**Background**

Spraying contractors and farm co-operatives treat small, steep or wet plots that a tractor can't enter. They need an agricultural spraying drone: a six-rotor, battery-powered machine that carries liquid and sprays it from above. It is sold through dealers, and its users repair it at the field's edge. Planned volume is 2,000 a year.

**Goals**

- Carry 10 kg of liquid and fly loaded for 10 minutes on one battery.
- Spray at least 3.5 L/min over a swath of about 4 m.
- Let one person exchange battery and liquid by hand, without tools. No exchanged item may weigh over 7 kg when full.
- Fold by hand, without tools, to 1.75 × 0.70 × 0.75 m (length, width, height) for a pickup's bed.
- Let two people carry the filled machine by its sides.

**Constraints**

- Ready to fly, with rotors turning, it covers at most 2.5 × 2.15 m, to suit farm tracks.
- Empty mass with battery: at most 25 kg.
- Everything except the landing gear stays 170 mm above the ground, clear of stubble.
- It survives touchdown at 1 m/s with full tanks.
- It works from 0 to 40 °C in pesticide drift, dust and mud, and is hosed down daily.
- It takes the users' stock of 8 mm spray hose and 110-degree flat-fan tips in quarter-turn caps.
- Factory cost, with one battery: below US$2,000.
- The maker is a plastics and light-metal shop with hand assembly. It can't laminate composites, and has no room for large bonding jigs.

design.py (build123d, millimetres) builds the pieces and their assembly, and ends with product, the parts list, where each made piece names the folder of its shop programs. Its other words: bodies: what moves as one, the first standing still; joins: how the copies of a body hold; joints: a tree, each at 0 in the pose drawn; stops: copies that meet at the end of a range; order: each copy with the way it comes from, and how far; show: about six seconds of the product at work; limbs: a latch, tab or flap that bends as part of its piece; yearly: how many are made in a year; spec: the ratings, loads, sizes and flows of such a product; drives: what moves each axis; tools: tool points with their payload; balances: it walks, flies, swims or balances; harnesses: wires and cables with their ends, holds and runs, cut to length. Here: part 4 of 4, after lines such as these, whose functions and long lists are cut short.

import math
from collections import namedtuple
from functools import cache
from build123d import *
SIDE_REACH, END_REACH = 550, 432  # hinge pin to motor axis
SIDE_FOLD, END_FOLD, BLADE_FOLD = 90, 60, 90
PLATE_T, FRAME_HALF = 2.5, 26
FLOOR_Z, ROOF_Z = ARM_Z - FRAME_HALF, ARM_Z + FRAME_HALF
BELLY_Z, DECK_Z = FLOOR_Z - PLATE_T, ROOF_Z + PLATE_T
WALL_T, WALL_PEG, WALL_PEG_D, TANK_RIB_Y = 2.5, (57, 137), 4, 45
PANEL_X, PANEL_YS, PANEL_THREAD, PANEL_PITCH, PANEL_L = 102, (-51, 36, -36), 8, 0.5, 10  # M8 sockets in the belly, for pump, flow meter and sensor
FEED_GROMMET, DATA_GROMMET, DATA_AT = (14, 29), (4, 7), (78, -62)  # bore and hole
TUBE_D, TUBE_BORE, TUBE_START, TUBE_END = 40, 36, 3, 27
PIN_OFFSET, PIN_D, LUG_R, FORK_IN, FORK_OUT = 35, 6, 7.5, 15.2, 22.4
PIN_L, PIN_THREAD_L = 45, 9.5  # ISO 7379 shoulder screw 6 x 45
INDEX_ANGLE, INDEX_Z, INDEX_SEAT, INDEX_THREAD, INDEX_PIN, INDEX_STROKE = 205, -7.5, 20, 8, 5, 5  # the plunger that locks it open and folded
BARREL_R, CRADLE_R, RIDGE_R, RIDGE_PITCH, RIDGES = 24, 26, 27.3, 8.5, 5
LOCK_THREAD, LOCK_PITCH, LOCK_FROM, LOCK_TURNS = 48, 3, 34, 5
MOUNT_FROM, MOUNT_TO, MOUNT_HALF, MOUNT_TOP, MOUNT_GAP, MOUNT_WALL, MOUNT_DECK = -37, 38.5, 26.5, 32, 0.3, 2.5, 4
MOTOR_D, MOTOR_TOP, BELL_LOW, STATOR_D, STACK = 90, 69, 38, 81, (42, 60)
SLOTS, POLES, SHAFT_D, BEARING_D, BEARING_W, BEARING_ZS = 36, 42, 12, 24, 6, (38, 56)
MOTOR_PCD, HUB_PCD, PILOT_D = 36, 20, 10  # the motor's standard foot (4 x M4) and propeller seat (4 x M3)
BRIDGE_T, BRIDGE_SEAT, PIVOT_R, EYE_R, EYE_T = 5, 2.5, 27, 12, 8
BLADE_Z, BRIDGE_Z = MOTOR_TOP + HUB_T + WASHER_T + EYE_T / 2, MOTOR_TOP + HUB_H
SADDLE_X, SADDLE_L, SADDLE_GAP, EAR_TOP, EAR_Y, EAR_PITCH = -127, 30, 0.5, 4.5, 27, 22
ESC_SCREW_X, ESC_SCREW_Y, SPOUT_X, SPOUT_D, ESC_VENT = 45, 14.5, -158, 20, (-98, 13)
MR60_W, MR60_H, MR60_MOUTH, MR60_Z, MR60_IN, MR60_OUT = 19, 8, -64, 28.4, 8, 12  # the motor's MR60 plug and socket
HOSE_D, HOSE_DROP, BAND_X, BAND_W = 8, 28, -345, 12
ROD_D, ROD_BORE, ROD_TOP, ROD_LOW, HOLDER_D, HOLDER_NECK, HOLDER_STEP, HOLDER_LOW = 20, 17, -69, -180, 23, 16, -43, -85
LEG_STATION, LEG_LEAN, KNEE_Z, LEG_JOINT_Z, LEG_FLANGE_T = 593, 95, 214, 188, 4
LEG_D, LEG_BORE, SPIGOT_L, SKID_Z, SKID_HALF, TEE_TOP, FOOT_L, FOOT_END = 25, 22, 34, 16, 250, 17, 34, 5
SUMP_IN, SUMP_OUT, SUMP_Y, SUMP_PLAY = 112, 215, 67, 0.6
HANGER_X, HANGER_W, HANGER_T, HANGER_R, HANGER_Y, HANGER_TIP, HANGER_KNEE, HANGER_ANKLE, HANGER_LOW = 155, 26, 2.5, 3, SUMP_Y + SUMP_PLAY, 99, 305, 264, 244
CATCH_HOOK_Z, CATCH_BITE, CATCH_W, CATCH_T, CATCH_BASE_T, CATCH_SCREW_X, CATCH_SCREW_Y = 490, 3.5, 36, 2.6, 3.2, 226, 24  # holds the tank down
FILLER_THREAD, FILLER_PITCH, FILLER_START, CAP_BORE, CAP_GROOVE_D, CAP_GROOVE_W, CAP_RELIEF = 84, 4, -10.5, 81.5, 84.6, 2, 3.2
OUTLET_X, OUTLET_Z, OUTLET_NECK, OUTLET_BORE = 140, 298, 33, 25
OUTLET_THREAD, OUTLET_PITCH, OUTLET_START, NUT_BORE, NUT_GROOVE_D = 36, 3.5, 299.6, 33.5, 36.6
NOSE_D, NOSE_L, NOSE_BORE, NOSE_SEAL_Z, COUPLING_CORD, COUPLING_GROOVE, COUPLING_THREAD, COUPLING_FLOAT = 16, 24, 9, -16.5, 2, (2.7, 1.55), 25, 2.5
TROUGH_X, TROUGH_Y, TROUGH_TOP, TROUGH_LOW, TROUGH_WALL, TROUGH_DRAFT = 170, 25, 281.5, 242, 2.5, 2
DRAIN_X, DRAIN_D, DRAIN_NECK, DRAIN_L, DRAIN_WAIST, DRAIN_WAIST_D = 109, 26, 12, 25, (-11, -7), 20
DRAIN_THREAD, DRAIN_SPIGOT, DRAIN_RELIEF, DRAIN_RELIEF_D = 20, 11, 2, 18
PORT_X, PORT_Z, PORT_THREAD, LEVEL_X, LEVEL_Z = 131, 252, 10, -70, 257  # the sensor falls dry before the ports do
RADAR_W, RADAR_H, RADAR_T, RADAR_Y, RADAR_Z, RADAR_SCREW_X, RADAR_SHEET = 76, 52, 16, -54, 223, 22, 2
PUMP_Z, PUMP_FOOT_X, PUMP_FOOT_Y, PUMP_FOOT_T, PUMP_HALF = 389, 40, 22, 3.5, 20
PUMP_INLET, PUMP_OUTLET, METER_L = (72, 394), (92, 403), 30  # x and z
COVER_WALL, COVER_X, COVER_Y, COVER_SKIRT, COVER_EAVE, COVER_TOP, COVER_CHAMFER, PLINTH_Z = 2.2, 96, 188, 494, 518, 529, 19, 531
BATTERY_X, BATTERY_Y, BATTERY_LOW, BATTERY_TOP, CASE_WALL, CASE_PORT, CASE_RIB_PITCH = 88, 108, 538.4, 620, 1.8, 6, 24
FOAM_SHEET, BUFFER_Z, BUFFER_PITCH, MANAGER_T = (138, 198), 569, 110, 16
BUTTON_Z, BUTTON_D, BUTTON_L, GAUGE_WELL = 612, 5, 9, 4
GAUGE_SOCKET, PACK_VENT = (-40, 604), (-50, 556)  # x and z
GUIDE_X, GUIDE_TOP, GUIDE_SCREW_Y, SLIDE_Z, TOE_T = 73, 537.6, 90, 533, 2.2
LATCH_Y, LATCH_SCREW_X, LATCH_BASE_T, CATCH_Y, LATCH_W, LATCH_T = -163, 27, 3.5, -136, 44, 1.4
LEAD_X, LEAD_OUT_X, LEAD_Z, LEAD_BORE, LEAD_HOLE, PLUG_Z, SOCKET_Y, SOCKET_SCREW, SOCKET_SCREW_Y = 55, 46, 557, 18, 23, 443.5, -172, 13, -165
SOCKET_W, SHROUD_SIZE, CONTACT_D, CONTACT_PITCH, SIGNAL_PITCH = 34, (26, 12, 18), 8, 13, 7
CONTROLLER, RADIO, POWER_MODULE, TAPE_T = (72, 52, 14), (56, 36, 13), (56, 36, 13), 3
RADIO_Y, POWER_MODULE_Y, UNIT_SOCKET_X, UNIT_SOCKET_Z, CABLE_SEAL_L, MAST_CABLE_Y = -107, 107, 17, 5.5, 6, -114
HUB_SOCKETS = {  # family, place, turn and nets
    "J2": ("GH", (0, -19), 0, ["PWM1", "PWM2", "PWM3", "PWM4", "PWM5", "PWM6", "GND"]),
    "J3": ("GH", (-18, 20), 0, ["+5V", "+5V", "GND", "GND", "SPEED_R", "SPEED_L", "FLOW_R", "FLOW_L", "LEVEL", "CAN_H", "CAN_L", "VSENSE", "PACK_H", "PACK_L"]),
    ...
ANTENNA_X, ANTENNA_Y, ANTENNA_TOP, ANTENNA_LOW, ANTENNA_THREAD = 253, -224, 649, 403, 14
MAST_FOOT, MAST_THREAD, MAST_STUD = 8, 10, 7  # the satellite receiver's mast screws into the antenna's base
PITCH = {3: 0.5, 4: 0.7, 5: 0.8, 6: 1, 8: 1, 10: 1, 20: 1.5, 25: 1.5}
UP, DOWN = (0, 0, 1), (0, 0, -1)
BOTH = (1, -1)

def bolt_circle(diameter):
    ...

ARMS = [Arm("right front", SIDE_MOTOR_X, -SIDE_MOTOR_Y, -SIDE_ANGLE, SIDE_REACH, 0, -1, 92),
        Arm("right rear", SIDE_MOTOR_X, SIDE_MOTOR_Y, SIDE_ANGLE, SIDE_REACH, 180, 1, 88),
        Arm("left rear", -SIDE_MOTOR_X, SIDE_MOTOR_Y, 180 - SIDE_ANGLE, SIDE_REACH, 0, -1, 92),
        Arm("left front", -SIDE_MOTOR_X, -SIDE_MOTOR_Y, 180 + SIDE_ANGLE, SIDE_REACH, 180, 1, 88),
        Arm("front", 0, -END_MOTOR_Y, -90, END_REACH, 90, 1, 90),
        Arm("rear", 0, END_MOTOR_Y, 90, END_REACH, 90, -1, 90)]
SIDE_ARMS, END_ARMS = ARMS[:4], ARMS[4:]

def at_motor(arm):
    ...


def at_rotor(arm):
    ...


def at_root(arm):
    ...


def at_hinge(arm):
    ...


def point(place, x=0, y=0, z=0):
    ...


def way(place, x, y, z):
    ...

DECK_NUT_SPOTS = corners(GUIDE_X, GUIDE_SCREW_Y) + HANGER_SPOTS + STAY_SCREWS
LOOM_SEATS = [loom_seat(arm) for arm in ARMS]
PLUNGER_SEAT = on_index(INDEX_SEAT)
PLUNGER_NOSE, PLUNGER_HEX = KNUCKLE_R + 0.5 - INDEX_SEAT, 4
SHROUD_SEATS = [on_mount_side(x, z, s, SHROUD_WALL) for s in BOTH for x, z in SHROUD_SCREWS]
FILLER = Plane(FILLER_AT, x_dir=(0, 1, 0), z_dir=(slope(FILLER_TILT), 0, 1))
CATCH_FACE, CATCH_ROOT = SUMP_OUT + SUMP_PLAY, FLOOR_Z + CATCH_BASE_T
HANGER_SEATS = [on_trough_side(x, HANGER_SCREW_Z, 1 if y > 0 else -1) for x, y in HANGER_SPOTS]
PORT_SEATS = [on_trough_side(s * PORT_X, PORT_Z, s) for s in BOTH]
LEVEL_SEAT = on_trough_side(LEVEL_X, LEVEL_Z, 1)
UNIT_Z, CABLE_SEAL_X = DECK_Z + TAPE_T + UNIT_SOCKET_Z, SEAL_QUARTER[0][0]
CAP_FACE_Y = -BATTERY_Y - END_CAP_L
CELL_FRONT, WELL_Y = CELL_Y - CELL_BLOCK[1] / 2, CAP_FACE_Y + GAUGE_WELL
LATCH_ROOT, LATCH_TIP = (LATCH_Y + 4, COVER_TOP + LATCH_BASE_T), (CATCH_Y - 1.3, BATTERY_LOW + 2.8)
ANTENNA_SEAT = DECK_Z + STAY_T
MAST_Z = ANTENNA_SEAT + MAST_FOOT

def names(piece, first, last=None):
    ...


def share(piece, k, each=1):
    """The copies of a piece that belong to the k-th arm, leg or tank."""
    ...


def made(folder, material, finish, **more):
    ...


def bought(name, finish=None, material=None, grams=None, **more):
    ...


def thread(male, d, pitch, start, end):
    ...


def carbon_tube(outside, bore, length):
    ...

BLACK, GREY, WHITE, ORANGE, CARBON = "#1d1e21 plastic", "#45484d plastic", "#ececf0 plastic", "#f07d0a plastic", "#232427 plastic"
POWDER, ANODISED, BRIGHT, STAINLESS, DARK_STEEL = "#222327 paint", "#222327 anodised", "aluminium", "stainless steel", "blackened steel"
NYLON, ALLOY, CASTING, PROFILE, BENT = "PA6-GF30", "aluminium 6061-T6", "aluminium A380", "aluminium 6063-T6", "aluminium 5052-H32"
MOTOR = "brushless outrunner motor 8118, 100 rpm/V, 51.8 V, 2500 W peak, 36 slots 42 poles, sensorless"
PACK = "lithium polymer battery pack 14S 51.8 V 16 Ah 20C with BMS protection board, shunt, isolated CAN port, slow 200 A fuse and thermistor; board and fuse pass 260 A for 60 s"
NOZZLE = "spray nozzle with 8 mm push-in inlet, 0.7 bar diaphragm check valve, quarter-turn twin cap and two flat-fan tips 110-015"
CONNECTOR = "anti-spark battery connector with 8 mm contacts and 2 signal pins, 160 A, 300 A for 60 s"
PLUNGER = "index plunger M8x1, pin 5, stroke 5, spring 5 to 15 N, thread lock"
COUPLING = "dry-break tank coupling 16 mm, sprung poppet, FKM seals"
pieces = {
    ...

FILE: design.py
    "Mount shroud": made("mount_shroud", "ASA", BLACK),
    "Propeller hub": made("propeller_hub", ALLOY, ANODISED),
    "Blade clamp": made("blade_clamp", ALLOY, BRIGHT),
    "Propeller blade CCW": made("blade_ccw", NYLON, GREY),
    "Propeller blade CW": made("blade_cw", NYLON, GREY),
    "Controller tray": made("controller_tray", "PA6-GF30 V0", BLACK),
    "Speed controller board": made("controller_board", "FR4", "green"),
    "Heat sink": made("heat_sink", CASTING, POWDER),
    "Controller gasket": made("controller_gasket", "foam", "black foam"),
    "Socket boot": made("socket_boot", "rubber EPDM", "black rubber"),
    "Lead cover": made("lead_cover", BENT, BRIGHT),
    "Controller strap": made("controller_strap", PROFILE, ANODISED),
    "Hose band": made("hose_band", "rubber EPDM", "black rubber"),
    "Rod holder": made("rod_holder", ALLOY, ANODISED),
    "Nozzle clamp": made("nozzle_clamp", PROFILE, ANODISED),
    "Upper leg A": made("upper_leg_a", NYLON, "#2b2d31 plastic"),
    "Upper leg B": made("upper_leg_b", NYLON, "#2b2d31 plastic"),
    "Skid tee": made("skid_tee", NYLON, BLACK),
    "Skid cap": made("skid_cap", "rubber EPDM", "black rubber"),
    "Tank": made("tank", "HDPE", WHITE),
    "Filler cap": made("filler_cap", "PP", WHITE),
    "Union nut": made("union_nut", "PP", WHITE),
    "Tank catch": made("tank_catch", "PA6", BLACK),
    "Cross member": made("cross_member", "PP", BLACK, threads=[thread(False, DRAIN_THREAD, PITCH[DRAIN_THREAD], (DRAIN_X, 0, TROUGH_LOW), (DRAIN_X, 0, TROUGH_LOW - DRAIN_NECK))]),
    "Cross member lid": made("cross_member_lid", "PP", BLACK),
    "Drain cap": made("drain_cap", "PP", BLACK, threads=[thread(True, DRAIN_THREAD, PITCH[DRAIN_THREAD], (0, 0, DRAIN_RELIEF), (0, 0, DRAIN_SPIGOT))]),
    "Hanger": made("hanger", BENT, ANODISED),
    "Radar bracket": made("radar_bracket", BENT, ANODISED),
    "Pump plate": made("pump_plate", ALLOY, BRIGHT),
    "Upper cover": made("upper_cover", "ASA", ORANGE),
    "Lower cover": made("lower_cover", "ASA", ORANGE),
    "Deck gasket": made("deck_gasket", "foam", "black foam"),
    "Cable seal": made("cable_seal", "rubber EPDM", "black rubber"),
    "Battery guide right": made("battery_guide_right", NYLON, BLACK),
    "Battery guide left": made("battery_guide_left", NYLON, BLACK),
    "Battery latch": made("battery_latch", "PA6", BLACK),
    "Battery case": made("battery_case", PROFILE, "#f07d0a paint"),
    "Battery front cap": made("battery_front_cap", "PC-ABS V0", BLACK),
    "Battery rear cap": made("battery_rear_cap", "PC-ABS V0", BLACK),
    "Battery handle": made("battery_handle", NYLON, BLACK),
    "Cell foam": made("cell_foam", "foam", "black foam"),
    "Cell buffer": made("cell_buffer", "foam", "black foam"),
    "Distribution board": made("distribution_board", "FR4", "green"),
    "Antenna stay": made("antenna_stay", ALLOY, ANODISED),

    "Side arm tube": carbon_tube(TUBE_D, TUBE_BORE, SIDE_REACH + TUBE_END - TUBE_START),
    "End arm tube": carbon_tube(TUBE_D, TUBE_BORE, END_REACH + TUBE_END - TUBE_START),
    "Drop rod": carbon_tube(ROD_D, ROD_BORE, ROD_TOP - ROD_LOW),
    "Leg tube": carbon_tube(LEG_D, LEG_BORE, LEG_JOINT_Z - SKID_Z - TEE_TOP),
    "Skid tube": carbon_tube(LEG_D, LEG_BORE, 2 * (SKID_HALF - FOOT_END)),
    "Motor stator": bought(MOTOR, ANODISED, "steel", 250, threads=[thread(False, 4, 0.7, (x, y, MOUNT_TOP), (x, y, MOUNT_TOP + 7)) for x, y in bolt_circle(MOTOR_PCD)]),
    "Motor winding": bought(MOTOR, "copper", "copper", 130),

    "Motor rotor": bought(MOTOR, POWDER, "steel", 200, threads=[thread(False, 5, 0.8, (0, 0, BEARING_ZS[0]), (0, 0, 50)),
                                                               *[thread(False, 3, 0.5, (x, y, MOTOR_TOP), (x, y, MOTOR_TOP - 6)) for x, y in bolt_circle(HUB_PCD)]]),
    "Motor bearing": bought("BEARING 6901"),  # comes in the motor, as does the shaft screw
    "Shaft screw": bought("flanged socket screw M5 x 10, thread lock", STAINLESS, STAINLESS, 4, threads=[thread(True, 5, 0.8, (0, 0, 0), (0, 0, 10))]),
    "Pivot bolt": bought("ISO4762 M5x16 class 10.9, zinc flake, with thread lock", "zinc steel"),
    "Wave washer": bought("DIN137 M10", STAINLESS),
    "Mount dowel": bought("ISO2338 4x10", STAINLESS),
    "Friction washer": bought("thrust washer 10 x 20 x 1.5, PTFE on a bronze back", BLACK, "phosphor bronze", 2.7),
    "Plunger body": bought(PLUNGER, DARK_STEEL, STAINLESS, 4, threads=[thread(True, INDEX_THREAD, 1, (0, 0, 0), (0, 0, PLUNGER_NOSE))]),
    "Plunger pin": bought(PLUNGER, DARK_STEEL, STAINLESS, 6),
    "Collar ring": bought("O-ring 44 x 3 EPDM", "black rubber", "rubber EPDM", 1.2),
    "Link capacitor": bought("electrolytic capacitor 470 uF 80 V, 12.5 x 35, low ESR, 135 C, 4.5 A ripple", BLACK, "aluminium", 7),
    "Motor socket": bought("MR60 board socket, angled, 30 A, 60 A for seconds", "yellow plastic", "PA6", 5),
    "Motor plug": bought("MR60 plug, potted, 30 A, 60 A for seconds", "yellow plastic", "PA6", 6),
    "Hinge pin": bought("shoulder screw ISO 7379 6 x 45, M5", STAINLESS, STAINLESS, 14, threads=[thread(True, 5, 0.8, (0, 0, -PIN_L), (0, 0, -PIN_L - PIN_THREAD_L))]),
    "Hinge bush": bought("flanged plain bearing 6 x 8 x 10, polymer", GREY, "acetal (POM)", 0.5),
    "Frame post": bought("round spacer M4 x 52, tapped", ANODISED, "aluminium", 7, threads=[thread(False, 4, 0.7, (0, 0, 0), (0, 0, 2 * FRAME_HALF))]),
    "Compression limiter": bought("headed compression limiter for M4, 6 x 4, knurled", STAINLESS, STAINLESS, 0.7),
    "Port seal": bought("O-ring 10 x 1.5 FKM", "black rubber", "rubber FKM", 0.1),
    "Vent valve": bought("umbrella valve 14 mm FKM, for a 3 mm hole in a 2.5 mm wall", "white rubber", "rubber FKM", 0.4),
    "Valve seal": bought("O-ring 13 x 2 FKM", "black rubber", "rubber FKM", 0.3),
    "Socket seal": bought("O-ring 25 x 2 FKM", "black rubber", "rubber FKM", 0.5),
    "Vent patch": bought("self-adhesive vent 8 mm, membrane on a polyester ring, IP67", WHITE, "PET", 0.02),
    "Lead grommet": bought("rubber grommet 18 x 23 x 2.2", "black rubber", "rubber EPDM", 1),
    "Loom grommet": bought("split rubber grommet 9 x 20 x 2.5", "black rubber", "rubber EPDM", 1.4),
    "Feed grommet": bought("rubber sealing grommet 14 x 29 x 2.5", "black rubber", "rubber EPDM", 3),
    "Grommet": bought("rubber grommet 4 x 7 x 2.5", "black rubber", "rubber EPDM", 0.3),
    "Thermal pad": bought("silicone thermal pad 23 x 6 x 1, insulating, 6 W/mK", "grey rubber", "silicone", 0.3),
    "Damping pad": bought("adhesive damping foam pad 32 x 32 x 3", "black foam", "foam", 0.5),
    "Filler gasket": bought("flat gasket FKM 82 x 68 x 2.5", "black rubber", "rubber FKM", 7.5),
    "Drain gasket": bought("flat gasket FKM 26 x 17.5 x 2.5", "black rubber", "rubber FKM", 1.2),
    "Tank valve": bought(COUPLING + ", flanged insert", BLACK, "PP", 7),
    "Tank socket": bought(COUPLING + ", body M25x1.5", BLACK, "PP", 13, threads=[thread(True, COUPLING_THREAD, PITCH[COUPLING_THREAD], (0, 0, 0), (0, 0, -9))]),
    "Strainer": bought("strainer gasket 33 mm, 50 mesh, FKM rim", GREY, "rubber FKM", 4),
    "Nozzle body": bought(NOZZLE, "#2b2d31 plastic", "acetal (POM)", 32),
    "Twin nozzle": bought(NOZZLE, GREY, "acetal (POM)", 30),
    "Hose fitting": bought("push-in fitting M10x1 for 8 mm hose", BLACK, "PP", 4, threads=[thread(True, PORT_THREAD, 1, (0, 0, 0), (0, 0, -6))]),
    "Level sensor": bought("optical liquid level sensor 5 V, M10x1, IP67", BLACK, "PP", 8, threads=[thread(True, PORT_THREAD, 1, (0, 0, 0), (0, 0, -8))]),
    "Flow meter": bought("turbine flow meter 0.2 to 3 L/min, 5 V, M10x1, IP67", BLACK, "PP", 22, threads=[thread(True, PORT_THREAD, 1, (0, 0, 0), (0, 0, -7))]),
    "Pump": bought("brushless diaphragm pump 51.8 V 35 W, 2 L/min at 3 bar, with driver, IP67", BLACK, "PP", 290,
                   threads=[thread(False, PORT_THREAD, 1, (PUMP_INLET[0], PUMP_HALF, PUMP_INLET[1]), (PUMP_INLET[0], PUMP_HALF - 9, PUMP_INLET[1]))]),
    "Obstacle radar": bought("obstacle radar 24 GHz, 1 to 20 m, 5 V 1.5 W, CAN, IP67", BLACK, "PC", 90,
                             threads=[thread(False, 3, 0.5, (s * RADAR_SCREW_X, 0, 0), (s * RADAR_SCREW_X, -8, 0)) for s in BOTH]),
    "Height radar": bought("terrain radar 24 GHz, 1 to 20 m, 5 V 1.5 W, CAN, IP67", BLACK, "PC", 90),
    "Cell pack": bought(PACK, BRIGHT, "lithium polymer", 4500),
    "Battery management board": bought(PACK, GREY, "FR4", 150),
    "Battery plug": bought(CONNECTOR + ", angled plug with sunk female contacts", BLACK, "PA6", 36),
    "Power socket": bought(CONNECTOR + ", panel socket", BLACK, "PA6", 30,
                           threads=[thread(False, 3, 0.5, (s * SOCKET_SCREW, SOCKET_SCREW_Y, BELLY_Z), (s * SOCKET_SCREW, SOCKET_SCREW_Y, BELLY_Z - 8)) for s in BOTH]),
    **{name: bought(f"M8 panel socket, {pins} pins, {volts} V 4 A, IP67, with leads", STAINLESS, STAINLESS, 5, threads=[thread(True, PANEL_THREAD, PANEL_PITCH, (0, 0, 0), (0, 0, PLATE_T))])
       for name, pins, volts in (("Pump socket", 3, 60), ("Sensor socket", 4, 30))},
    "Gauge button": bought("sealed push button 5 mm, IP67, with leads", GREY, "PC", 0.5),
    "Flight controller": bought("flight controller with IMU and barometer, 5 V 3 W, sealed", GREY, "aluminium", 90),
    "Radio": bought("control and telemetry radio 2.4 GHz, 5 V 2 W, sealed", BLACK, "PC", 35),
    "Power module": bought("power module, 20 to 100 V in, two independent short-proof converters 5 V 3 A, potted", BLACK, "aluminium", 50),
    "Satellite receiver": bought("GNSS receiver with helical antenna and compass on a glass-fibre mast, 5 V 0.5 W, CAN, IP67", BLACK, "glass fibre", 40,
                                 threads=[thread(True, MAST_THREAD, 1, (0, 0, MAST_Z), (0, 0, MAST_Z - MAST_STUD))]),
    "Antenna": bought("bulkhead dipole antenna 2.4 GHz, glass-fibre sleeve, M14x1", BLACK, "glass fibre", 28,
                      threads=[thread(True, ANTENNA_THREAD, 1, (0, 0, ANTENNA_SEAT), (0, 0, ANTENNA_SEAT - 12)), thread(False, MAST_THREAD, 1, (0, 0, MAST_Z), (0, 0, ANTENNA_SEAT))]),
    "Antenna nut": bought("panel nut M14x1, thread lock", ANODISED, "aluminium", 1.5, threads=[thread(False, ANTENNA_THREAD, 1, (0, 0, 0), (0, 0, 5))]),
    "Hinge nut": bought("ISO7040 M5", STAINLESS),
    "Clinch nut": bought("CLINCH M3", STAINLESS),
    "Board standoff": bought("STANDOFF M3x8", STAINLESS),
    **{name: bought(size + " with thread lock", STAINLESS) for size, users in {
        "ISO7380 M4x10": ["Motor screw"], "ISO4762 M4x14": ["Leg screw"], "ISO4026 M4x4": ["Tube key screw"],
        "ISO4762 M3x25": ["Hub screw"], "ISO4762 M3x20": ["Mount screw"],
        "ISO7380 M3x8": ["Pump screw", "Board screw"], "ISO7380 M3x10": ["Strap screw", "Nozzle screw", "Stay screw", "Catch screw"],
        "ISO10642 M3x8": ["Hanger top screw"], "ISO10642 M6x16": ["Holder screw"],
    }.items() for name in users},
    **{name: bought(size, STAINLESS) for size, users in {
        # Liquid thread lock would crack the ASA and PC beside these
        "ISO7380 M3x6 with nylon patch": ["Radar screw"], "ISO7380 M3x10 with nylon patch": ["Socket screw"], "ISO7380 M4x10 with nylon patch": ["Deck screw", "Belly screw"],
        "ISO4762 M3x45 with sealing nylon patch": ["Pump plate screw"], "ISO10642 M3x35 with sealing nylon patch": ["Guide screw"],
        "ISO7380 M3x12 with nylon patch and under-head seal": ["Heat sink screw"],
        "TAPPING 2.2x6.5": ["Lead cover screw"], "TAPPING 2.9x9.5": ["Latch screw", "Hanger foot screw"],
        "TAPPING 2.9x13": ["Bracket screw"], "TAPPING 3.5x13": ["Radar bracket screw", "Handle screw"],
    }.items() for name in users},
    "Shroud screw": bought("ISO7380 M3x6 with nylon patch", DARK_STEEL, STAINLESS),
    "Battery screw": bought("ISO4762 M4x25 with nylon patch", DARK_STEEL, STAINLESS),
}


# ---- What moves, and what holds it ----
def put(copies, way_in=None, travel=0, **more):
    return {"put": copies, **({"from": list(way_in), "travel": travel} if way_in else {}), **more}


def built_aside(name, steps, way_in=None, travel=0, **more):
    return [{"group": name, "steps": steps}, put(["@" + name], way_in, travel, **more)]


def joint(name, kind, on, moves, at, axis, **more):
    return {"name": name, "type": kind, "on": on, "moves": moves, "at": list(at), "axis": list(axis), **more}


def tube_of(k):
    return f"Side arm tube-{k}" if k <= 4 else f"End arm tube-{k - 4}"


def root_of(k):
    return f"Side root-{k}" if k <= 4 else f"End root-{k - 4}"


def sleeve_of(k):
    return f"Arm sleeve-{k}" if k <= 4 else f"End arm sleeve-{k - 4}"


def leg_of(k):
    return f"Upper leg {'A' if k % 2 else 'B'}-{(k + 1) // 2}"


def blades_of(k):
    spin = ARMS[k - 1].spin
    return share("Propeller blade " + ("CCW" if spin > 0 else "CW"), sum(arm.spin == spin for arm in ARMS[:k]), 2)


def shares(kit, k):
    return [copy for piece, each in kit.items() for copy in share(piece, k, each)]


ARM_KIT = {"Collar ring": 1, "Hinge bush": 2, "Tube key screw": 1, "Motor mount": 1, "Mount dowel": 1, "Mount cap": 1, "Mount shroud": 1, "Mount screw": 4, "Shroud screw": 6,
           "Motor stator": 1, "Motor winding": 1, "Motor bearing": 2, "Motor screw": 4, "Controller tray": 1, "Speed controller board": 1, "Thermal pad": 4,
           "Link capacitor": 2, "Motor socket": 1, "Socket boot": 1, "Motor plug": 1, "Controller gasket": 1, "Vent patch": 1,
           "Heat sink": 1, "Heat sink screw": 4, "Lead cover": 1, "Lead cover screw": 2, "Controller strap": 1, "Strap screw": 4}
SPRAY_KIT = {"Hose band": 1, "Rod holder": 1, "Holder screw": 1, "Drop rod": 1, "Nozzle clamp": 1, "Nozzle screw": 2, "Nozzle body": 1, "Twin nozzle": 1}
ROTOR_KIT = {"Motor rotor": 1, "Shaft screw": 1, "Propeller hub": 1, "Hub screw": 4, "Blade clamp": 1, "Friction washer": 4, "Wave washer": 2, "Pivot bolt": 2}
BATTERY_KIT = {"Battery case": 1, "Battery front cap": 1, "Battery rear cap": 1, "Battery handle": 1, "Battery screw": 8, "Handle screw": 4, "Cell pack": 1,
               "Cell foam": 2, "Cell buffer": 8, "Lead grommet": 1, "Gauge button": 1, "Battery management board": 1}
DECK_NUTS = names("Clinch nut", 9, 8 + len(DECK_NUT_SPOTS))
SIDES = {"right": Location(), "left": Rot(0, 0, 180)}
FRONT, BACK, RIGHT, LEFT = (0, -1, 0), (0, 1, 0), (1, 0, 0), (-1, 0, 0)
UNLOCKED, LATCH_PRESS, CATCH_PRESS, UNPLUGGED, TANK_LIFT = 360 * LOCK_TURNS, 10, 8, 40, 260
BLADES_FOLDED = {f"{arm.name} blade {n}": BLADE_FOLD for arm in ARMS for n in (1, 2)}

bodies = {"frame": ["Bottom plate-1", "Top plate-1"], "battery": [*shares(BATTERY_KIT, 1), "Vent patch-8"], "plug": ["Battery plug-1"], "drain cap": ["Drain cap-1", "Drain gasket-1"]}
joints = [joint("battery", "slide", "frame", "battery", (0, 0, SLIDE_Z), FRONT, range=[0, 2 * BATTERY_Y], comes_out=True, after={"plug": UNPLUGGED, "latch": LATCH_PRESS},
                holds_by=["Battery latch-1", "Battery front cap-1"]),
          # The plug slides in the frame's socket, then hangs on the battery's lead
          joint("plug", "slide", "battery", "plug", (LEAD_X, SOCKET_Y, PLUG_Z), FRONT, range=[0, UNPLUGGED], comes_out=True, holds_by=["Battery plug-1", "Power socket-1"]),
          joint("drain", "screw", "frame", "drain cap", (DRAIN_X, 0, TROUGH_LOW - DRAIN_NECK), DOWN, pitch=PITCH[DRAIN_THREAD], range=[0, 2160], comes_out=True)]
stops = [{"joint": "battery", "at": 0, "between": ["Battery case-1", "Battery guide right-1"]}, {"joint": "plug", "at": 0, "between": ["Battery plug-1", "Power socket-1"]}]
limbs = [{"name": "latch", "of": "Battery latch-1", "box": [[-23, LATCH_Y + 5, COVER_TOP], [23, CATCH_Y, BATTERY_LOW + 4]],
          "at": [0, LATCH_Y + 5, LATCH_ROOT[1] - 0.5], "axis": [-1, 0, 0], "range": [0, LATCH_PRESS]}]
drives = []
joins = [["Cross member lid-1", "Cross member-1", "weld"], ["Cell foam-1", "Cell pack-1", "glue"], ["Cell foam-2", "Cell pack-1", "glue"],
         ["Cell buffer-2", "Battery management board-1", "glue"], *[[copy, "Cell pack-1", "glue"] for copy in ["Battery management board-1", *names("Cell buffer", 4, 8)]],
         *[[*names("Cell buffer", k, k + 1), "glue"] for k in (1, 3)],
         *[[f"Battery {cap} cap-1", "Battery case-1", "glue"] for cap in ("front", "rear")], ["Gauge button-1", "Battery front cap-1", "glue"],
         ["Vent patch-7", "Bottom plate-1", "glue"], ["Vent patch-8", "Battery rear cap-1", "glue"],
         ["Wall gasket-1", "Bottom plate-1", "glue"], ["Wall gasket-2", "Top plate-1", "glue"], ["Deck gasket-1", "Top plate-1", "glue"], ["Cable seal-1", "Deck gasket-1", "glue"],
         *[[copy, "Bottom plate-1", "press"] for copy in names("Clinch nut", 1, 8) + names("Board standoff", 1, 4)],
         *[[copy, "Top plate-1", "press"] for copy in DECK_NUTS]]
for pad, unit in zip(names("Damping pad", 1, 4), ["Flight controller-1", "Flight controller-1", "Radio-1", "Power module-1"]):
    joins += [[pad, "Top plate-1", "glue"], [pad, unit, "glue"]]

for k, (side, half) in enumerate(SIDES.items(), 1):
    neck, tank, catch = half * FILLER.location, f"{side} tank", f"{side} catch"
    bodies |= {tank: shares({"Tank": 1, "Tank valve": 1, "Valve seal": 1, "Strainer": 1}, k), f"{side} union nut": [f"Union nut-{k}"],
               f"{side} filler cap": [f"Filler cap-{k}", f"Filler gasket-{k}", f"Vent valve-{k}"]}
    joints += [joint(tank, "slide", "frame", tank, point(half, OUTLET_X, 0, OUTLET_Z), UP, range=[0, TANK_LIFT], comes_out=True, after={catch: CATCH_PRESS}, holds_by="hand"),
               joint(f"{side} filler", "screw", tank, f"{side} filler cap", point(neck), way(neck, *UP), pitch=FILLER_PITCH, range=[0, 900], comes_out=True),
               joint(f"{side} union", "screw", tank, f"{side} union nut", point(half, OUTLET_X, 0, OUTLET_Z), DOWN, pitch=OUTLET_PITCH, range=[0, 900], comes_out=True,
                     after={catch: CATCH_PRESS, tank: TANK_LIFT})]
    stops.append({"joint": tank, "at": 0, "between": [f"Tank-{k}", f"Hanger-{k}"]})
    limbs.append({"name": catch, "of": f"Tank catch-{k}", "box": [[SUMP_OUT - 5, -CATCH_W / 2 - 1, CATCH_ROOT + 3], [260, CATCH_W / 2 + 1, ROOF_Z]],
                  "at": point(half, CATCH_FACE + CATCH_T / 2, 0, CATCH_ROOT + 3), "axis": way(half, *BACK), "range": [0, CATCH_PRESS]})
    joins += [[f"Filler gasket-{k}", f"Filler cap-{k}", "press"], [f"Vent valve-{k}", f"Filler cap-{k}", "snap"], [f"Strainer-{k}", f"Tank-{k}", "press"]]

for k, arm in enumerate(ARMS, 1):
    hinge, motor = at_hinge(arm), at_motor(arm)
    boom, fold, collar, plunger, rotor = (f"{arm.name} {part}" for part in ("arm", "fold", "collar", "plunger", "rotor"))
    sleeve, seat, folded = sleeve_of(k), hinge * PLUNGER_SEAT.location, SIDE_FOLD if arm in SIDE_ARMS else END_FOLD
    bodies |= {boom: [tube_of(k), sleeve, *shares(ARM_KIT, k)], collar: [f"Lock collar-{k}"], plunger: [f"Plunger pin-{k}"], rotor: shares(ROTOR_KIT, k)}
    # The plunger holds the arm open or folded; for flight, the collar clamps it in its cradle
    joints += [joint(fold, "hinge", "frame", boom, point(hinge, 0, -PIN_OFFSET), way(hinge, *DOWN), range=[0, folded],
                     after={**BLADES_FOLDED, collar: UNLOCKED, plunger: INDEX_STROKE}, holds_by=[f"Plunger pin-{k}", sleeve]),
               joint(plunger, "slide", "frame", plunger, point(seat), way(seat, *UP), range=[0, INDEX_STROKE], holds_by=[f"Plunger body-{k}", f"Plunger pin-{k}"]),
               joint(collar, "screw", boom, collar, point(hinge), way(hinge, 1, 0, 0), pitch=LOCK_PITCH, range=[0, UNLOCKED]),
               joint(rotor, "hinge", boom, rotor, point(motor, z=STACK[0]), UP)]
    stops += [*[{"joint": fold, "at": angle, "between": [sleeve, root_of(k)]} for angle in (0, folded)], {"joint": collar, "at": 0, "between": [f"Lock collar-{k}", root_of(k)]}]
    drives.append({"joint": rotor, "by": [f"Motor stator-{k}", f"Motor rotor-{k}"], "rated": 2.5, "peak": 5.2, "speed": 26400, "brake": False})
    for n, (blade, s) in enumerate(zip(blades_of(k), BOTH)):
        name = f"{arm.name} blade {n + 1}"
        bodies[name] = [blade]
        joints.append(joint(name, "hinge", rotor, name, point(at_rotor(arm), s * PIVOT_R, 0, BLADE_Z), (0, 0, s), range=[-BLADE_FOLD, BLADE_FOLD],
                            holds_by=[share("Friction washer", k, 4)[2 * n], blade]))
    joins += [[tube_of(k), sleeve, "glue"], [f"Mount cap-{k}", tube_of(k), "clamp"], [f"Controller tray-{k}", tube_of(k), "clamp"], [f"Mount dowel-{k}", f"Motor mount-{k}", "press"],
              [f"Motor plug-{k}", f"Socket boot-{k}", "press"],
              *[[copy, f"Controller tray-{k}", "glue"] for copy in shares({"Socket boot": 1, "Vent patch": 1}, k)],
              *[[copy, f"Heat sink-{k}", "glue"] for copy in shares({"Thermal pad": 4, "Controller gasket": 1}, k)],
              *[[copy, f"Speed controller board-{k}", "solder"] for copy in shares({"Link capacitor": 2, "Motor socket": 1}, k)],
              *[[bush, sleeve, "press"] for bush in share("Hinge bush", k, 2)], *[[race, f"Motor stator-{k}", "press"] for race in share("Motor bearing", k, 2)]]
    if arm in SIDE_ARMS:
        skid = f"Skid tube-{(k + 1) // 2}"
        bodies[boom] += shares(SPRAY_KIT, k)
        joins += [[f"Hose band-{k}", tube_of(k), "press"], [f"Drop rod-{k}", f"Rod holder-{k}", "glue"], [f"Nozzle clamp-{k}", f"Drop rod-{k}", "clamp"],
                  [f"Nozzle clamp-{k}", f"Nozzle body-{k}", "clamp"], [f"Leg tube-{k}", leg_of(k), "glue"], [f"Leg tube-{k}", f"Skid tee-{k}", "glue"],
                  [f"Skid tee-{k}", skid, "glue"], [f"Skid cap-{k}", skid, "press"], [f"Side rail-{(k + 1) // 2}", f"Rail bracket-{k}", "glue"],
                  *[[limiter, leg_of(k), "press"] for limiter in share("Compression limiter", k, 4)]]


# ---- Order of assembly ----
def arm_steps(k, arm):
    hinge, motor = at_hinge(arm), at_motor(arm)
    out, inboard, pin_side = way(motor, 1, 0, 0), way(motor, -1, 0, 0), way(hinge, *FRONT)

    def own(piece, each=1):
        return share(piece, k, each)

    boom = [put([sleeve_of(k)]), put(own("Collar ring"), out, 30), put(own("Hinge bush", 2)[:1], way(hinge, *UP), 30), put(own("Hinge bush", 2)[1:], way(hinge, *DOWN), 30),
            put([tube_of(k)], out, 70), put(own("Tube key screw"), pin_side, 30)]
    board = [put(own("Speed controller board")), put(own("Link capacitor", 2) + own("Motor socket"), UP, 20), put(own("Socket boot"), out, 20)]
    controller = [put(own("Controller tray")), put(own("Vent patch"), UP, 20), *built_aside(f"{arm.name} board", board, UP, 30),
                  *built_aside(f"{arm.name} lid", [put(own("Heat sink")), put(own("Thermal pad", 4) + own("Controller gasket"), DOWN, 20)], UP, 30), put(own("Heat sink screw", 4), DOWN, 40)]
    mount = [put(own("Motor mount")), put(own("Mount dowel"), DOWN, 30), put(own("Mount shroud"), UP, 50), put(own("Shroud screw", 6)[:3], way(motor, *SHROUD_SEATS[0].z_dir), 30),
             put(own("Shroud screw", 6)[3:], way(motor, *SHROUD_SEATS[3].z_dir), 30)]
    # The motor is bought assembled; the steps up to its shaft screw are its own maker's
    drive = [put(own("Motor stator") + own("Motor winding")), put(own("Motor bearing", 2)[:1], DOWN, 30), put(own("Motor bearing", 2)[1:], UP, 30), put(own("Motor rotor"), UP, 50),
             put(own("Shaft screw"), DOWN, 30), *built_aside(f"{arm.name} mount", mount, DOWN, 30), put(own("Motor screw", 4), DOWN, 50)]
    steps = [put([root_of(k)]), *built_aside(f"{arm.name} boom", boom, out, 70), put(own("Hinge pin"), way(hinge, *UP), 70), put(own("Hinge nut"), way(hinge, *DOWN), 30),
             put(own("Plunger body") + own("Plunger pin"), way(hinge, *PLUNGER_SEAT.z_dir), 20), put(own("Lock collar"), out, arm.reach + 40)]
    if arm in SIDE_ARMS:
        steps.append(put(own("Hose band"), out, 60 - BAND_X))
    steps += [*built_aside(f"{arm.name} controller", controller, UP, 40), put(own("Controller strap"), DOWN, 40), put(own("Strap screw", 4), UP, 60),
              put(own("Motor plug"), path=[way(motor, 13, 0, 0), [0, 0, 30]]), *built_aside(f"{arm.name} drive", drive, UP, 60)]
    if arm in SIDE_ARMS:
        holder = [put(own("Mount cap")), put(own("Rod holder"), DOWN, 20), put(own("Holder screw"), UP, 50), put(own("Drop rod"), DOWN, 30)]
        steps += [*built_aside(f"{arm.name} drop", holder, DOWN, 40), put(own("Mount screw", 4), DOWN, 50), put(own("Nozzle clamp"), DOWN, 30),
                  # The hose is pushed into the nozzle on the bench, and its free end is fed up the rod
                  *built_aside(f"{arm.name} nozzle", [put(own("Nozzle body") + own("Twin nozzle"))], DOWN, 40), put(own("Nozzle screw", 2), FRONT if arm.x > 0 else BACK, 30)]
    else:
        steps += [put(own("Mount cap"), DOWN, 40), put(own("Mount screw", 4), DOWN, 50)]
    return steps + [put(own("Lead cover"), UP, 50), put(own("Lead cover screw", 2), UP, 40)]


def skid_steps(n):
    ks = (2 * n - 1, 2 * n)
    return [put([f"Skid tube-{n}"]), *[put([f"Skid tee-{k}"], BACK if ARMS[k - 1].y > 0 else FRONT, 130) for k in ks],
            put([f"Skid cap-{ks[0]}"], BACK, 50), put([f"Skid cap-{ks[1]}"], FRONT, 50), put(names("Leg tube", *ks), UP, 50)]


def port_steps(k, fitting, out):
    return built_aside(f"port {k}", [put([fitting]), put([f"Port seal-{k}"], -Vector(out), 30)], out, 25)


def propeller_steps(k):
    """It is built and balanced as a unit."""
    washers = share("Friction washer", k, 4)
    steps = [put([f"Propeller hub-{k}"]), put(washers[0::2], UP, 30), put(blades_of(k), UP, 40), put(washers[1::2], UP, 30), put(share("Wave washer", k, 2), UP, 30),
             put([f"Blade clamp-{k}"], UP, 30), put(share("Pivot bolt", k, 2), UP, 40)]
    return [*built_aside(f"propeller {k}", steps, UP, 30), put(share("Hub screw", k, 4), UP, 40)]


order = [put(["Bottom plate-1"]), put(names("Clinch nut", 1, 4), UP, 20), put(names("Clinch nut", 5, 8) + names("Board standoff", 1, 4), DOWN, 20),
         put(["Feed grommet-1", "Grommet-1", "Vent patch-7", "Wall gasket-1"], UP, 20), put(names("Pump socket", 1, 2) + names("Sensor socket", 1, 4), DOWN, 20),
         put(["Power socket-1"], DOWN, 20), put(names("Socket screw", 1, 2), UP, 20), put(["Distribution board-1"], UP, 30), put(names("Board screw", 1, 4), UP, 30),
         put(["Frame wall-1"], UP, 60), put(names("Tank catch", 1, 2), UP, 20), put(names("Catch screw", 1, 4), UP, 60)]
for k, (arm, seat) in enumerate(zip(ARMS, LOOM_SEATS), 1):
    way_out = [[0, 0, 80]] if arm in SIDE_ARMS else [way(at_motor(arm), 20, 0, 0), [0, 0, 80]]
    order += [*built_aside(f"{arm.name} arm", arm_steps(k, arm), path=way_out), put([f"Loom grommet-{k}"], seat.z_dir, 12)]
for k in range(1, len(SIDE_ARMS) + 1):
    order += [*built_aside(f"leg {k}", [put([leg_of(k)]), put(share("Compression limiter", k, 4), DOWN, 15)], DOWN, 40), put(share("Leg screw", k, 4), DOWN, 30)]
for n, (side, half) in enumerate(SIDES.items(), 1):
    guard = [put([f"Side rail-{n}"]), put([f"Rail bracket-{2 * n - 1}"], way(half, *BACK), 30), put([f"Rail bracket-{2 * n}"], way(half, *FRONT), 30)]
    order += built_aside(f"{side} guard", guard, UP, 80)
order += [put(names("Bracket screw", 9, 16), DOWN, 30), put(names("Frame post", 1, 4), UP, 70), put(names("Belly screw", 1, 12), DOWN, 30),
          *built_aside("deck", [put(["Top plate-1"]), put(DECK_NUTS, DOWN, 20), put(["Wall gasket-2"], DOWN, 20)], UP, 40), put(names("Deck screw", 1, 28), UP, 30),
          put(names("Bracket screw", 1, 8), UP, 30),
          # The skids go onto the legs while their glue is wet: the finished frame is their jig
          *[step for n, side in enumerate(SIDES, 1) for step in built_aside(f"{side} skid", skid_steps(n), DOWN, 50)],
          put([*names("Damping pad", 1, 4), "Deck gasket-1"], UP, 20), put(["Flight controller-1", "Radio-1", "Power module-1"], UP, 30),
          *built_aside("antenna", [put(["Antenna stay-1"]), put(["Antenna-1"], UP, 130), put(["Antenna nut-1"], DOWN, 120), put(["Satellite receiver-1"], UP, 20)], UP, 130),
          put(names("Stay screw", 1, 2), UP, 20), put(["Cable seal-1"], UP, 20),
          put(["Lower cover-1"], DOWN, 60), put(["Pump plate-1"], DOWN, 20), put(names("Pump plate screw", 1, 4), DOWN, 60), put(names("Pump", 1, 2), DOWN, 30),
          put(names("Pump screw", 1, 4), DOWN, 60), *port_steps(1, "Flow meter-1", BACK), *port_steps(2, "Flow meter-2", FRONT),
          put(names("Hanger", 1, 4), UP, 290), put(names("Hanger top screw", 1, 8), UP, 20),
          *built_aside("sump", [put(["Cross member-1"]), put(["Cross member lid-1"], UP, 20), put(names("Socket seal", 1, 2), UP, 20), put(names("Tank socket", 1, 2), UP, 40),
                                put(["Drain gasket-1"], DOWN, 20), put(["Drain cap-1"], DOWN, 30)], path=[[0, 0, 26], [420, 0, 0]]),
          *[put([f"Hanger foot screw-{k}"], seat.z_dir, 20) for k, seat in enumerate(HANGER_SEATS, 1)],
          *port_steps(3, "Hose fitting-1", PORT_SEATS[0].z_dir), *port_steps(4, "Hose fitting-2", PORT_SEATS[1].z_dir), *port_steps(5, "Level sensor-1", LEVEL_SEAT.z_dir),
          *built_aside("radar", [put(["Radar bracket-1"]), put(["Obstacle radar-1"], FRONT, 20), put(names("Radar screw", 1, 2), BACK, 20)], DOWN, 40),
          put(["Height radar-1"], DOWN, 50), put(names("Radar bracket screw", 1, 2), DOWN, 50),
          put(["Upper cover-1"], UP, 50), put(["Battery guide right-1", "Battery guide left-1"], UP, 20), put(names("Guide screw", 1, 4), UP, 50), put(["Battery latch-1"], UP, 20),
          put(names("Latch screw", 1, 2), UP, 30)]
for k, (side, half) in enumerate(SIDES.items(), 1):
    neck = half * FILLER.location
    valve = [put([f"Union nut-{k}"]), put([f"Tank valve-{k}"], UP, 40), put([f"Valve seal-{k}"], DOWN, 20), put([f"Strainer-{k}"], UP, 20)]
    order += built_aside(f"{side} tank", [put([f"Tank-{k}"]), *built_aside(f"{side} valve", valve, DOWN, 28, lead=OUTLET_PITCH, at=point(half, OUTLET_X, 0, OUTLET_Z))], UP, TANK_LIFT)
    order += built_aside(f"{side} filler cap", [put([f"Filler cap-{k}"]), put([f"Filler gasket-{k}", f"Vent valve-{k}"], way(neck, *DOWN), 30)], way(neck, *UP), 20,
                         lead=FILLER_PITCH, at=point(neck))
for k in range(1, len(ARMS) + 1):
    order += propeller_steps(k)
order += built_aside("battery", [
    put(["Battery case-1"]),
    *built_aside("cells", [put(["Cell pack-1", "Battery management board-1"]), put(["Cell foam-1"], DOWN, 20), put(["Cell foam-2"], UP, 20),
                           *[put([f"Cell buffer-{k}"], FRONT if k < 3 else BACK, 30) for k in (2, 1, 4, 3)],
                           put(names("Cell buffer", 5, 6), RIGHT, 20), put(names("Cell buffer", 7, 8), LEFT, 20)], FRONT, 260),
    *built_aside("battery rear", [put(["Battery rear cap-1"]), put(["Vent patch-8"], FRONT, 30)], BACK, 30), put(names("Battery screw", 5, 8), BACK, 40),
    *built_aside("battery front", [put(["Battery front cap-1"]), put(["Lead grommet-1", "Gauge button-1"], FRONT, 20), put(["Battery handle-1"], FRONT, 20),
                                   put(names("Handle screw", 1, 4), BACK, 50)], FRONT, 40),
    put(names("Battery screw", 1, 4), FRONT, 70)], FRONT, 300)
order.append(put(["Battery plug-1"], FRONT, 30))


# VBAT, 51.8 V: pack with fuse and BMS -> anti-spark plug, which isolates the machine -> distribution board; 80 A in a loaded hover, 252 A for seconds.
#   The BMS reports current, cell voltages and temperature to the flight controller over the plug's two signal pins.
#   Each motor: its speed controller board, fed by the arm's harness (13 A in hover, 26 A at the rated torque, 42 A for seconds), and a plug-in phase lead.
#   The throttle pair ends in an opto-coupler, and carries no motor current.
#   Each pump (0.7 A) and the power module (0.2 A): behind a 2 A fuse on the distribution board.
# +5 V, 1.1 A: the power module's first converter -> flight controller, and from it radio and receiver.
# AUX, 5 V 0.7 A: its second converter -> a resettable fuse for each socket -> radars, flow meters and level sensor.
# +12 V and +3.3 V: made on each speed controller board for its gate drivers and its logic.
# The remote disarms the motors, and the flight controller does so if the remote's signal fails on the ground.
# There is no stop button on board, and no brake or encoder.
def on_board(ref, board="Distribution board-1", **more):
    return {"board": board, "ref": ref, **more}


def end(copy, by, place, at, out, row=None, **more):
    return {"on": copy, "by": by, "at": point(place, *at), "out": way(place, *out), **({"row": way(place, *row)} if row else {}), **more}


def hold(place, at, along, **how):
    return {**how, "at": point(place, *at), "along": way(place, *along)}


def led(place, *points):
    return [point(place, *p) for p in points]


def is_supply(net):
    return net.startswith(("+5V", "AUX", "PUMP", "MODULE"))


def colour(net):
    return "black" if net == "GND" else "orange" if net.startswith(("PUMP", "MODULE")) else "red" if is_supply(net) else "yellow" if net.endswith("_H") else "white"


def current(net, amps):
    return amps if net == "GND" or is_supply(net) else 0.01


def m8_pins(nets):
    """IEC 61076-2-104: supply on pin 1, ground on 3."""
    signals = iter((2, 4))
    return [1 if is_supply(net) else 3 if net == "GND" else next(signals) for net in nets]


def straight_through(nets, size, amps, pins=None):
    return [[net, f"a.{pins[k] if pins else k + 1}", f"b.{k + 1}", f"{size} {colour(net)} silicone", current(net, amps)] for k, net in enumerate(nets)]


def sheathed(kind, d, nets, amps, pins=None, ends=("a", "b")):
    return [{"kind": kind, "d": d, "from": ends[0], "to": ends[1],
             "cores": [[net, str(pin), str(pin), colour(net), current(net, amps)] for pin, net in zip(pins or range(1, len(nets) + 1), nets)]}]


def main_pair(plus):
    return [["VBAT", "a.1", "b.1", f"AWG6 {plus} silicone", 80], ["GND", "a.2", "b.2", "AWG6 black silicone", 80]]


def lead_pins(x, y, z, pitch, aside):
    """Two power wires side by side, and the data pair in the groove between them."""
    return {"1": [x - pitch / 2, y, z], "2": [x + pitch / 2, y, z], "3": [x - 0.8, y + aside[0], z + aside[1]], "4": [x + 0.8, y + aside[0], z + aside[1]]}


def hub_nets(ref):
    return HUB_SOCKETS[ref][3]


HERE = Location()
HOSE = [{"kind": "white PU hose 8x6", "d": HOSE_D, "from": "a", "to": "b"}]
harnesses = []

for k, arm in enumerate(ARMS, 1):
    motor, root, controller = at_motor(arm), at_root(arm), f"Speed controller board-{k}"
    seat, grommet = LOOM_SEATS[k - 1].location, f"Loom grommet-{k}"
    span, inboard, feed_tail, throttle_tail = arm.reach + SPOUT_X, *((184, 85, 110) if arm in SIDE_ARMS else (80, 32, 54))
    harnesses += [
        {"name": f"{arm.name} arm", "after": f"@{arm.name} arm",
         "ends": {"feed": on_board(f"J{10 + k}", keyed="numbered sleeve"), "throttle": on_board(f"J{20 + k}", keyed="numbered sleeve"),
                  "power": on_board("J1", controller, out=list(DOWN), after=controller), "signal": on_board("J2", controller, out=list(DOWN), after=controller)},
         "holds": {"wall": hold(seat, (0, 0, WALL_T / 2), DOWN, by=grommet, after=grommet), "fork": hold(motor, (SPOUT_X - 40, 0, -8), RIGHT),
                   **{name: hold(motor, (SPOUT_X + x, 0, 15), UP, by="glue", on=f"Controller tray-{k}", after=f"Heat sink screw-{4 * k}")
                      for name, x in (("power seal", -3.5), ("signal seal", 6))}},
         "runs": [["feed", feed_tail, "wall"], ["throttle", throttle_tail, "wall"],
                  {"via": ["wall", span + inboard, *led(root, (0, 0, 8), (0.25 * span, 10, -5), (0.5 * span, -10, 5), (0.7 * span, 10, 0)), "fork"], "cover": "sleeve"},
                  ["fork", 50, "power seal", 10, "power"], ["fork", 58, "signal seal", 11, "signal"]],
         "wires": [["VBAT", "feed.2", "power.1", "AWG12 red silicone", 26], ["GND", "feed.1", "power.2", "AWG12 black silicone", 26]],
         "cables": [{"kind": "2x0.14 twisted silicone cable", "d": 2.4, "from": "throttle", "to": "signal",
                     "cores": [[f"PWM{k}>PWM", "1", "1", "white", 0.01], ["GND>PWM_RETURN", "2", "2", "black", 0.01]]}]},
        {"name": f"{arm.name} phases", "after": f"@{arm.name} drive",
         "ends": {"a": end(f"Motor socket-{k}", "MR60", motor, (MR60_MOUTH + MR60_OUT, 0, MR60_Z), RIGHT, FRONT, drawn=f"Motor plug-{k}"),
                  "b": end(f"Motor stator-{k}", "lead", motor, (-30, 0, 34.6), LEFT, FRONT, pitch=5)},
         "runs": [{"via": ["a", 23, "b"], "cover": "bonded"}],
         "wires": [[phase, f"a.{pin}", f"b.{pin}", "AWG12 black silicone", 26] for pin, phase in enumerate("UVW", 1)]}]
    if arm in SIDE_ARMS:
        sx, sy, pin_y = math.copysign(1, arm.x), math.copysign(1, arm.y), 1 if arm.roll else -1
        harnesses.append(
            {"name": f"{arm.name} hose", "after": "@port 2",
             "ends": {"a": end(f"Pump-{1 if sx > 0 else 2}", "fitting", HERE, (sx * PUMP_OUTLET[0], sy * (PUMP_HALF + 8), PUMP_OUTLET[1]), (0, sy, 0)),
                      "b": end(f"Nozzle body-{k}", "fitting", motor, (0, 0, ROD_LOW + 10), UP, after=f"Nozzle body-{k}")},
             "holds": {"root": hold(root, (-55, 0, -BARREL_R - HOSE_D / 2 - 0.3), RIGHT, tie=root_of(k)), "band": hold(motor, (BAND_X, 0, -HOSE_DROP), RIGHT, by=f"Hose band-{k}"),
                       "eye": hold(motor, (SADDLE_X, 0, -HOSE_DROP), RIGHT, by=f"Controller strap-{k}")},
             "runs": [["a", 205, *led(root, (-185, -34 * pin_y, -68), (-130, -32 * pin_y, -48), (-90, -12 * pin_y, -36)), "root", 283,
                       *led(root, (0, 14 * pin_y, -38), (75, 38 * pin_y, -32)), "band", 218, "eye", 240,
                       *led(motor, (-50, 0, -36), (-10, 0, -55), (3, 0, -85)), "b"]],
             "cables": HOSE})

for k, (side, half) in enumerate(SIDES.items(), 1):
    s, refs = BOTH[k - 1], [f"J{n + k}" for n in (4, 6, 8)]
    pump, meter, sensor = (hub_nets(ref) for ref in refs)
    sockets = [f"Pump socket-{k}", f"Sensor socket-{k}", f"Sensor socket-{k + 2}"]
    pump_plug, meter_plug, sensor_plug = (end(socket, f"M8 {pins}", half, (PANEL_X, y, BELLY_Z - PANEL_L), DOWN, RIGHT, keyed="numbered sleeve")
                                          for socket, y, pins in zip(sockets, PANEL_YS, (3, 4, 4)))
    harnesses += [{"name": f"{socket} leads", "after": "Board screw-4",
                   "ends": {"a": end(socket, "lead", half, (PANEL_X, y, FLOOR_Z), UP, BACK, pitch=1.3), "b": on_board(ref, keyed="numbered sleeve", fitted_in_place=True)},
                   "runs": [{"via": ["a", 92, point(half, 80, 0.7 * y, ROOF_Z - 16), "b"], "cover": "twisted"}], "wires": straight_through(hub_nets(ref), "AWG26", amps, m8_pins(hub_nets(ref)))}
                  for socket, y, ref, amps in zip(sockets, PANEL_YS, refs, (0.7, 0.02, 0.6 if k == 1 else 0.02))]
    harnesses += [
        {"name": f"{side} suction", "after": f"@{side} tank",
         "ends": {"a": end(f"Hose fitting-{k}", "fitting", PORT_SEATS[k - 1].location, (0, 0, 14), UP),
                  "b": end(f"Flow meter-{k}", "fitting", half, (PUMP_INLET[0], PUMP_HALF + METER_L, PUMP_INLET[1]), BACK)},
         "holds": {"tie": hold(half, (HANGER_X - (HANGER_W + HOSE_D) / 2 - 0.3, HANGER_Y + 4.5, 320), UP, tie=f"Hanger-{2 * k - 1}")},
         "runs": [["a", 96, "tie", 148, *led(half, (128, 86, 368), (98, 92, 392)), "b"]], "cables": HOSE},
        {"name": f"{side} pump", "after": "@port 2",
         "ends": {"a": end(f"Pump-{k}", "lead", half, (52, -15, PUMP_Z), FRONT), "b": pump_plug},
         "runs": [["a", 106, *led(half, (58, -42, 386), (86, -52, 382)), "b"]], "cables": sheathed("3x0.25 cable", 4.2, pump, 0.7, m8_pins(pump))},
        {"name": f"{side} flow meter", "after": "@port 2",
         "ends": {"a": end(f"Flow meter-{k}", "lead", half, (PUMP_INLET[0], PUMP_HALF + 12, PUMP_INLET[1] - 11), DOWN), "b": meter_plug},
         "runs": [["a", 88, point(half, 87, 34, 364), "b"]], "cables": sheathed("3x0.14 cable", 3.5, meter, 0.02, m8_pins(meter))},
        {"name": "radar" if k == 1 else "level sensor", "after": "Radar bracket screw-2",
         "ends": {"a": end("Height radar-1", "lead", HERE, (-15, 43, RADAR_Z + 8), BACK) if k == 1 else end("Level sensor-1", "lead", LEVEL_SEAT.location, (0, 0, 7), UP),
                  "b": sensor_plug},
         "holds": {"lid": hold(HERE, (s * 96, 14, TROUGH_TOP + TROUGH_WALL + 2.1), (s * 0.3, -1, 0), by="tape", on="Cross member lid-1")},
         "runs": [["a", 175 if k == 1 else 92, *([[5, 70, 248], [70, 55, 280]] if k == 1 else [[-78, 54, 272]]), "lid", 158 if k == 1 else 153, "b"]],
         "cables": sheathed(f"{len(sensor)}x0.14 twisted cable", 3.8, sensor, 0.6 if k == 1 else 0.02, m8_pins(sensor))}]

PACK_LEAD, PLUG_LEAD = (LEAD_OUT_X, CELL_FRONT - MANAGER_T, LEAD_Z), (LEAD_X, SOCKET_Y - 30, PLUG_Z + 11)

harnesses += [
    {"name": "battery lead",
     "ends": {"a": end("Battery management board-1", "lead", HERE, PACK_LEAD, FRONT, RIGHT, pins=lead_pins(*PACK_LEAD, 8, (0, 4))),
              "b": end("Battery plug-1", "solder", HERE, PLUG_LEAD, UP, RIGHT, pins=lead_pins(*PLUG_LEAD, CONTACT_PITCH, (-4, 0)))},
     "holds": {"grip": hold(HERE, (LEAD_OUT_X, CAP_FACE_Y, LEAD_Z), FRONT, by="glue", on="Lead grommet-1")},
     "runs": [["a", 19, "grip"], {"via": ["grip", 174, [LEAD_X - 6, -160, LEAD_Z - 3], [LEAD_X, -200, 515], "b"], "cover": "braid"}],
     "wires": main_pair("black") + [[net, f"a.{pin}", f"b.{pin}", "AWG24 black silicone", 0.01] for pin, net in enumerate(hub_nets("J17"), 3)]},
    {"name": "gauge button", "after": "@cells",
     "ends": {"a": end("Gauge button-1", "lead", HERE, (0, WELL_Y + BUTTON_L, BUTTON_Z), BACK, RIGHT, pitch=1.3),
              "b": end("Battery management board-1", "JST GH 2", HERE, (GAUGE_SOCKET[0], CELL_FRONT - 4, GAUGE_SOCKET[1]), FRONT, RIGHT)},
     "runs": [{"via": ["a", 90, [-20, -108, 612], [-58, -116, 608], "b"], "cover": "twisted"}], "wires": straight_through(["BUTTON", "GND"], "AWG28", 0.01)},
    {"name": "main feed", "after": "Board screw-4",
     "ends": {"a": end("Power socket-1", "solder", HERE, (LEAD_X, SOCKET_Y + 12, PLUG_Z), BACK, RIGHT, pitch=CONTACT_PITCH), "b": on_board("J1", out=list(DOWN))},
     "holds": {"seal": hold(HERE, (0, 0, BELLY_Z + PLATE_T / 2), UP, by="Feed grommet-1")},
     "runs": [["a", 184, [48, -110, 440], [4, -45, 431], "seal", 7, "b"]], "wires": main_pair("red")},
    {"name": "battery data", "after": "Board screw-4",
     "ends": {"a": end("Power socket-1", "solder", HERE, (LEAD_X + 14, SOCKET_Y + 12, PLUG_Z + 3), BACK, UP, pitch=2), "b": on_board("J17", fitted_in_place=True)},
     "holds": {"seal": hold(HERE, (*DATA_AT, FLOOR_Z - 1), UP, by="glue", on="Grommet-1")},
     "runs": [["a", 110, [72, -90, 440], "seal", 105, [55, -42, 488], "b"]], "cables": sheathed("2x0.14 twisted cable", 3, hub_nets("J17"), 0.01)},
    {"name": "throttle lines", "after": "Flight controller-1",
     "ends": {"a": end("Flight controller-1", "JST GH 7", HERE, (0, -CONTROLLER[1] / 2, UNIT_Z), FRONT, RIGHT), "b": on_board("J2")},
     "runs": [["a", 90, [0, -56, ROOF_Z], "b"]], "wires": straight_through(hub_nets("J2"), "AWG26", 0.06)},
    {"name": "hub", "after": "Flight controller-1",
     "ends": {"a": end("Flight controller-1", "JST GH 14", HERE, (-UNIT_SOCKET_X, CONTROLLER[1] / 2, UNIT_Z), BACK, RIGHT), "b": on_board("J3")},
     "runs": [["a", 95, [-UNIT_SOCKET_X, 56, ROOF_Z], "b"]], "wires": straight_through(hub_nets("J3"), "AWG26", 0.55)},
    {"name": "power module", "after": "Flight controller-1",
     "ends": {"a": end("Power module-1", "lead", HERE, (UNIT_SOCKET_X, POWER_MODULE_Y - POWER_MODULE[1] / 2, UNIT_Z), FRONT, RIGHT, pitch=2.5), "b": on_board("J4")},
     "runs": [["a", 95, [UNIT_SOCKET_X, 58, ROOF_Z], "b"]], "wires": straight_through(hub_nets("J4"), "AWG22", 1.1)},
    {"name": "radio", "after": "Flight controller-1",
     "ends": {"a": end("Flight controller-1", "JST GH 4", HERE, (-UNIT_SOCKET_X, -CONTROLLER[1] / 2, UNIT_Z), FRONT, RIGHT),
              "b": end("Radio-1", "JST GH 4", HERE, (-UNIT_SOCKET_X, RADIO_Y + RADIO[1] / 2, UNIT_Z), BACK, RIGHT, keyed="numbered sleeve")},
     "runs": [{"via": ["a", 70, "b"], "cover": "twisted"}], "wires": straight_through(["+5V", "TX>RX", "RX>TX", "GND"], "AWG26", 0.4)},
    {"name": "terrain radar", "after": "Radar bracket screw-2",
     "ends": {"a": end("Obstacle radar-1", "lead", HERE, (-20, RADAR_Y, RADAR_Z - 18), BACK), "b": end("Height radar-1", "lead", HERE, (-29, 14, RADAR_Z), LEFT)},
     "runs": [["a", 92, [-48, -12, 215], "b"]], "cables": sheathed("4x0.14 twisted cable", 3.8, hub_nets("J9"), 0.3)},
    {"name": "mast", "after": "Stay screw-2",
     "ends": {"radio": end("Radio-1", "SMA", HERE, (RADIO[0] / 2, RADIO_Y, UNIT_Z), RIGHT),
              "antenna": end("Antenna-1", "lead", HERE, (ANTENNA_X, ANTENNA_Y + 9, ANTENNA_SEAT + 2.5), BACK),
              "controller": end("Flight controller-1", "JST GH 4", HERE, (UNIT_SOCKET_X, -CONTROLLER[1] / 2, UNIT_Z), FRONT, RIGHT, keyed="numbered sleeve"),
              "receiver": end("Satellite receiver-1", "lead", HERE, (ANTENNA_X, ANTENNA_Y + 7.5, MAST_Z + 3), BACK)},
     "holds": {"seal": hold(HERE, (CABLE_SEAL_X, RADIO_Y, UNIT_Z), RIGHT, by="Cable seal-1", after="Cable seal-1"),
               "deck": hold(HERE, (150, MAST_CABLE_Y - 2, DECK_Z + 3), RIGHT, by="tape", on="Top plate-1"),
               "stay": hold(HERE, (246, -170, ANTENNA_SEAT + 3), (0.2, -1, 0), tie="Antenna stay-1")},
     "runs": [["radio", 21, "seal"], ["controller", 100, [30, -75, UNIT_Z], "seal"],
              {"via": ["seal", 95, [118, MAST_CABLE_Y, DECK_Z + 3.5], "deck", 130, [215, -125, DECK_Z + 8], "stay"], "cover": "sleeve"}, ["stay", 48, "antenna"], ["stay", 50, "receiver"]],
     "cables": [{"kind": "coax RG316", "d": 2.5, "from": "radio", "to": "antenna"},
                *sheathed("4x0.14 twisted cable", 3.5, ["+5V", "NAV_H", "NAV_L", "GND"], 0.1, ends=("controller", "receiver"))]}]


def all_arms(part, value):
    return {f"{arm.name} {part}": value(arm) for arm in ARMS}


show = [{"move": all_arms("rotor", lambda arm: arm.spin * 2160), "seconds": 3.5, "steady": True},
        {"move": BLADES_FOLDED | all_arms("collar", lambda arm: UNLOCKED) | all_arms("plunger", lambda arm: INDEX_STROKE), "seconds": 1},
        {"move": all_arms("fold", lambda arm: SIDE_FOLD if arm in SIDE_ARMS else END_FOLD), "seconds": 1.5},
        {"move": all_arms("plunger", lambda arm: 0), "seconds": 0.3}]

spec = {"grams": 21600,
        "volts": 51.8, "watts": 4200, "run_hours": 0.17,
        "flows": [{"of": "water", "bar": 0.05, "in": point(half * FILLER.location, z=-8), "out": point(port.location, z=12), "bore": 3} for half, port in zip(SIDES.values(), PORT_SEATS)],
        # The peak thrust of this class of motor; these blades give 54 N at 3000 rpm in a loaded hover, and 117 N at 4400 rpm
        "loads": [{"on": f"Motor mount-{k}", "newtons": 137, "way": list(UP), "at": point(at_motor(arm), z=MOUNT_TOP)} for k, arm in enumerate(ARMS, 1)]}

product = {"name": "Agricultural spraying hexacopter drone", "yearly": 2000, "pieces": pieces, "bodies": bodies, "joins": joins, "joints": joints, "stops": stops,
           "limbs": limbs, "drives": drives, "balances": True,
           "tools": [{"on": f"Tank-{k}", "at": point(half, 160, 0, 308), "payload_kg": 5} for k, half in enumerate(SIDES.values(), 1)],
           "order": order, "harnesses": harnesses, "show": show, "spec": spec}
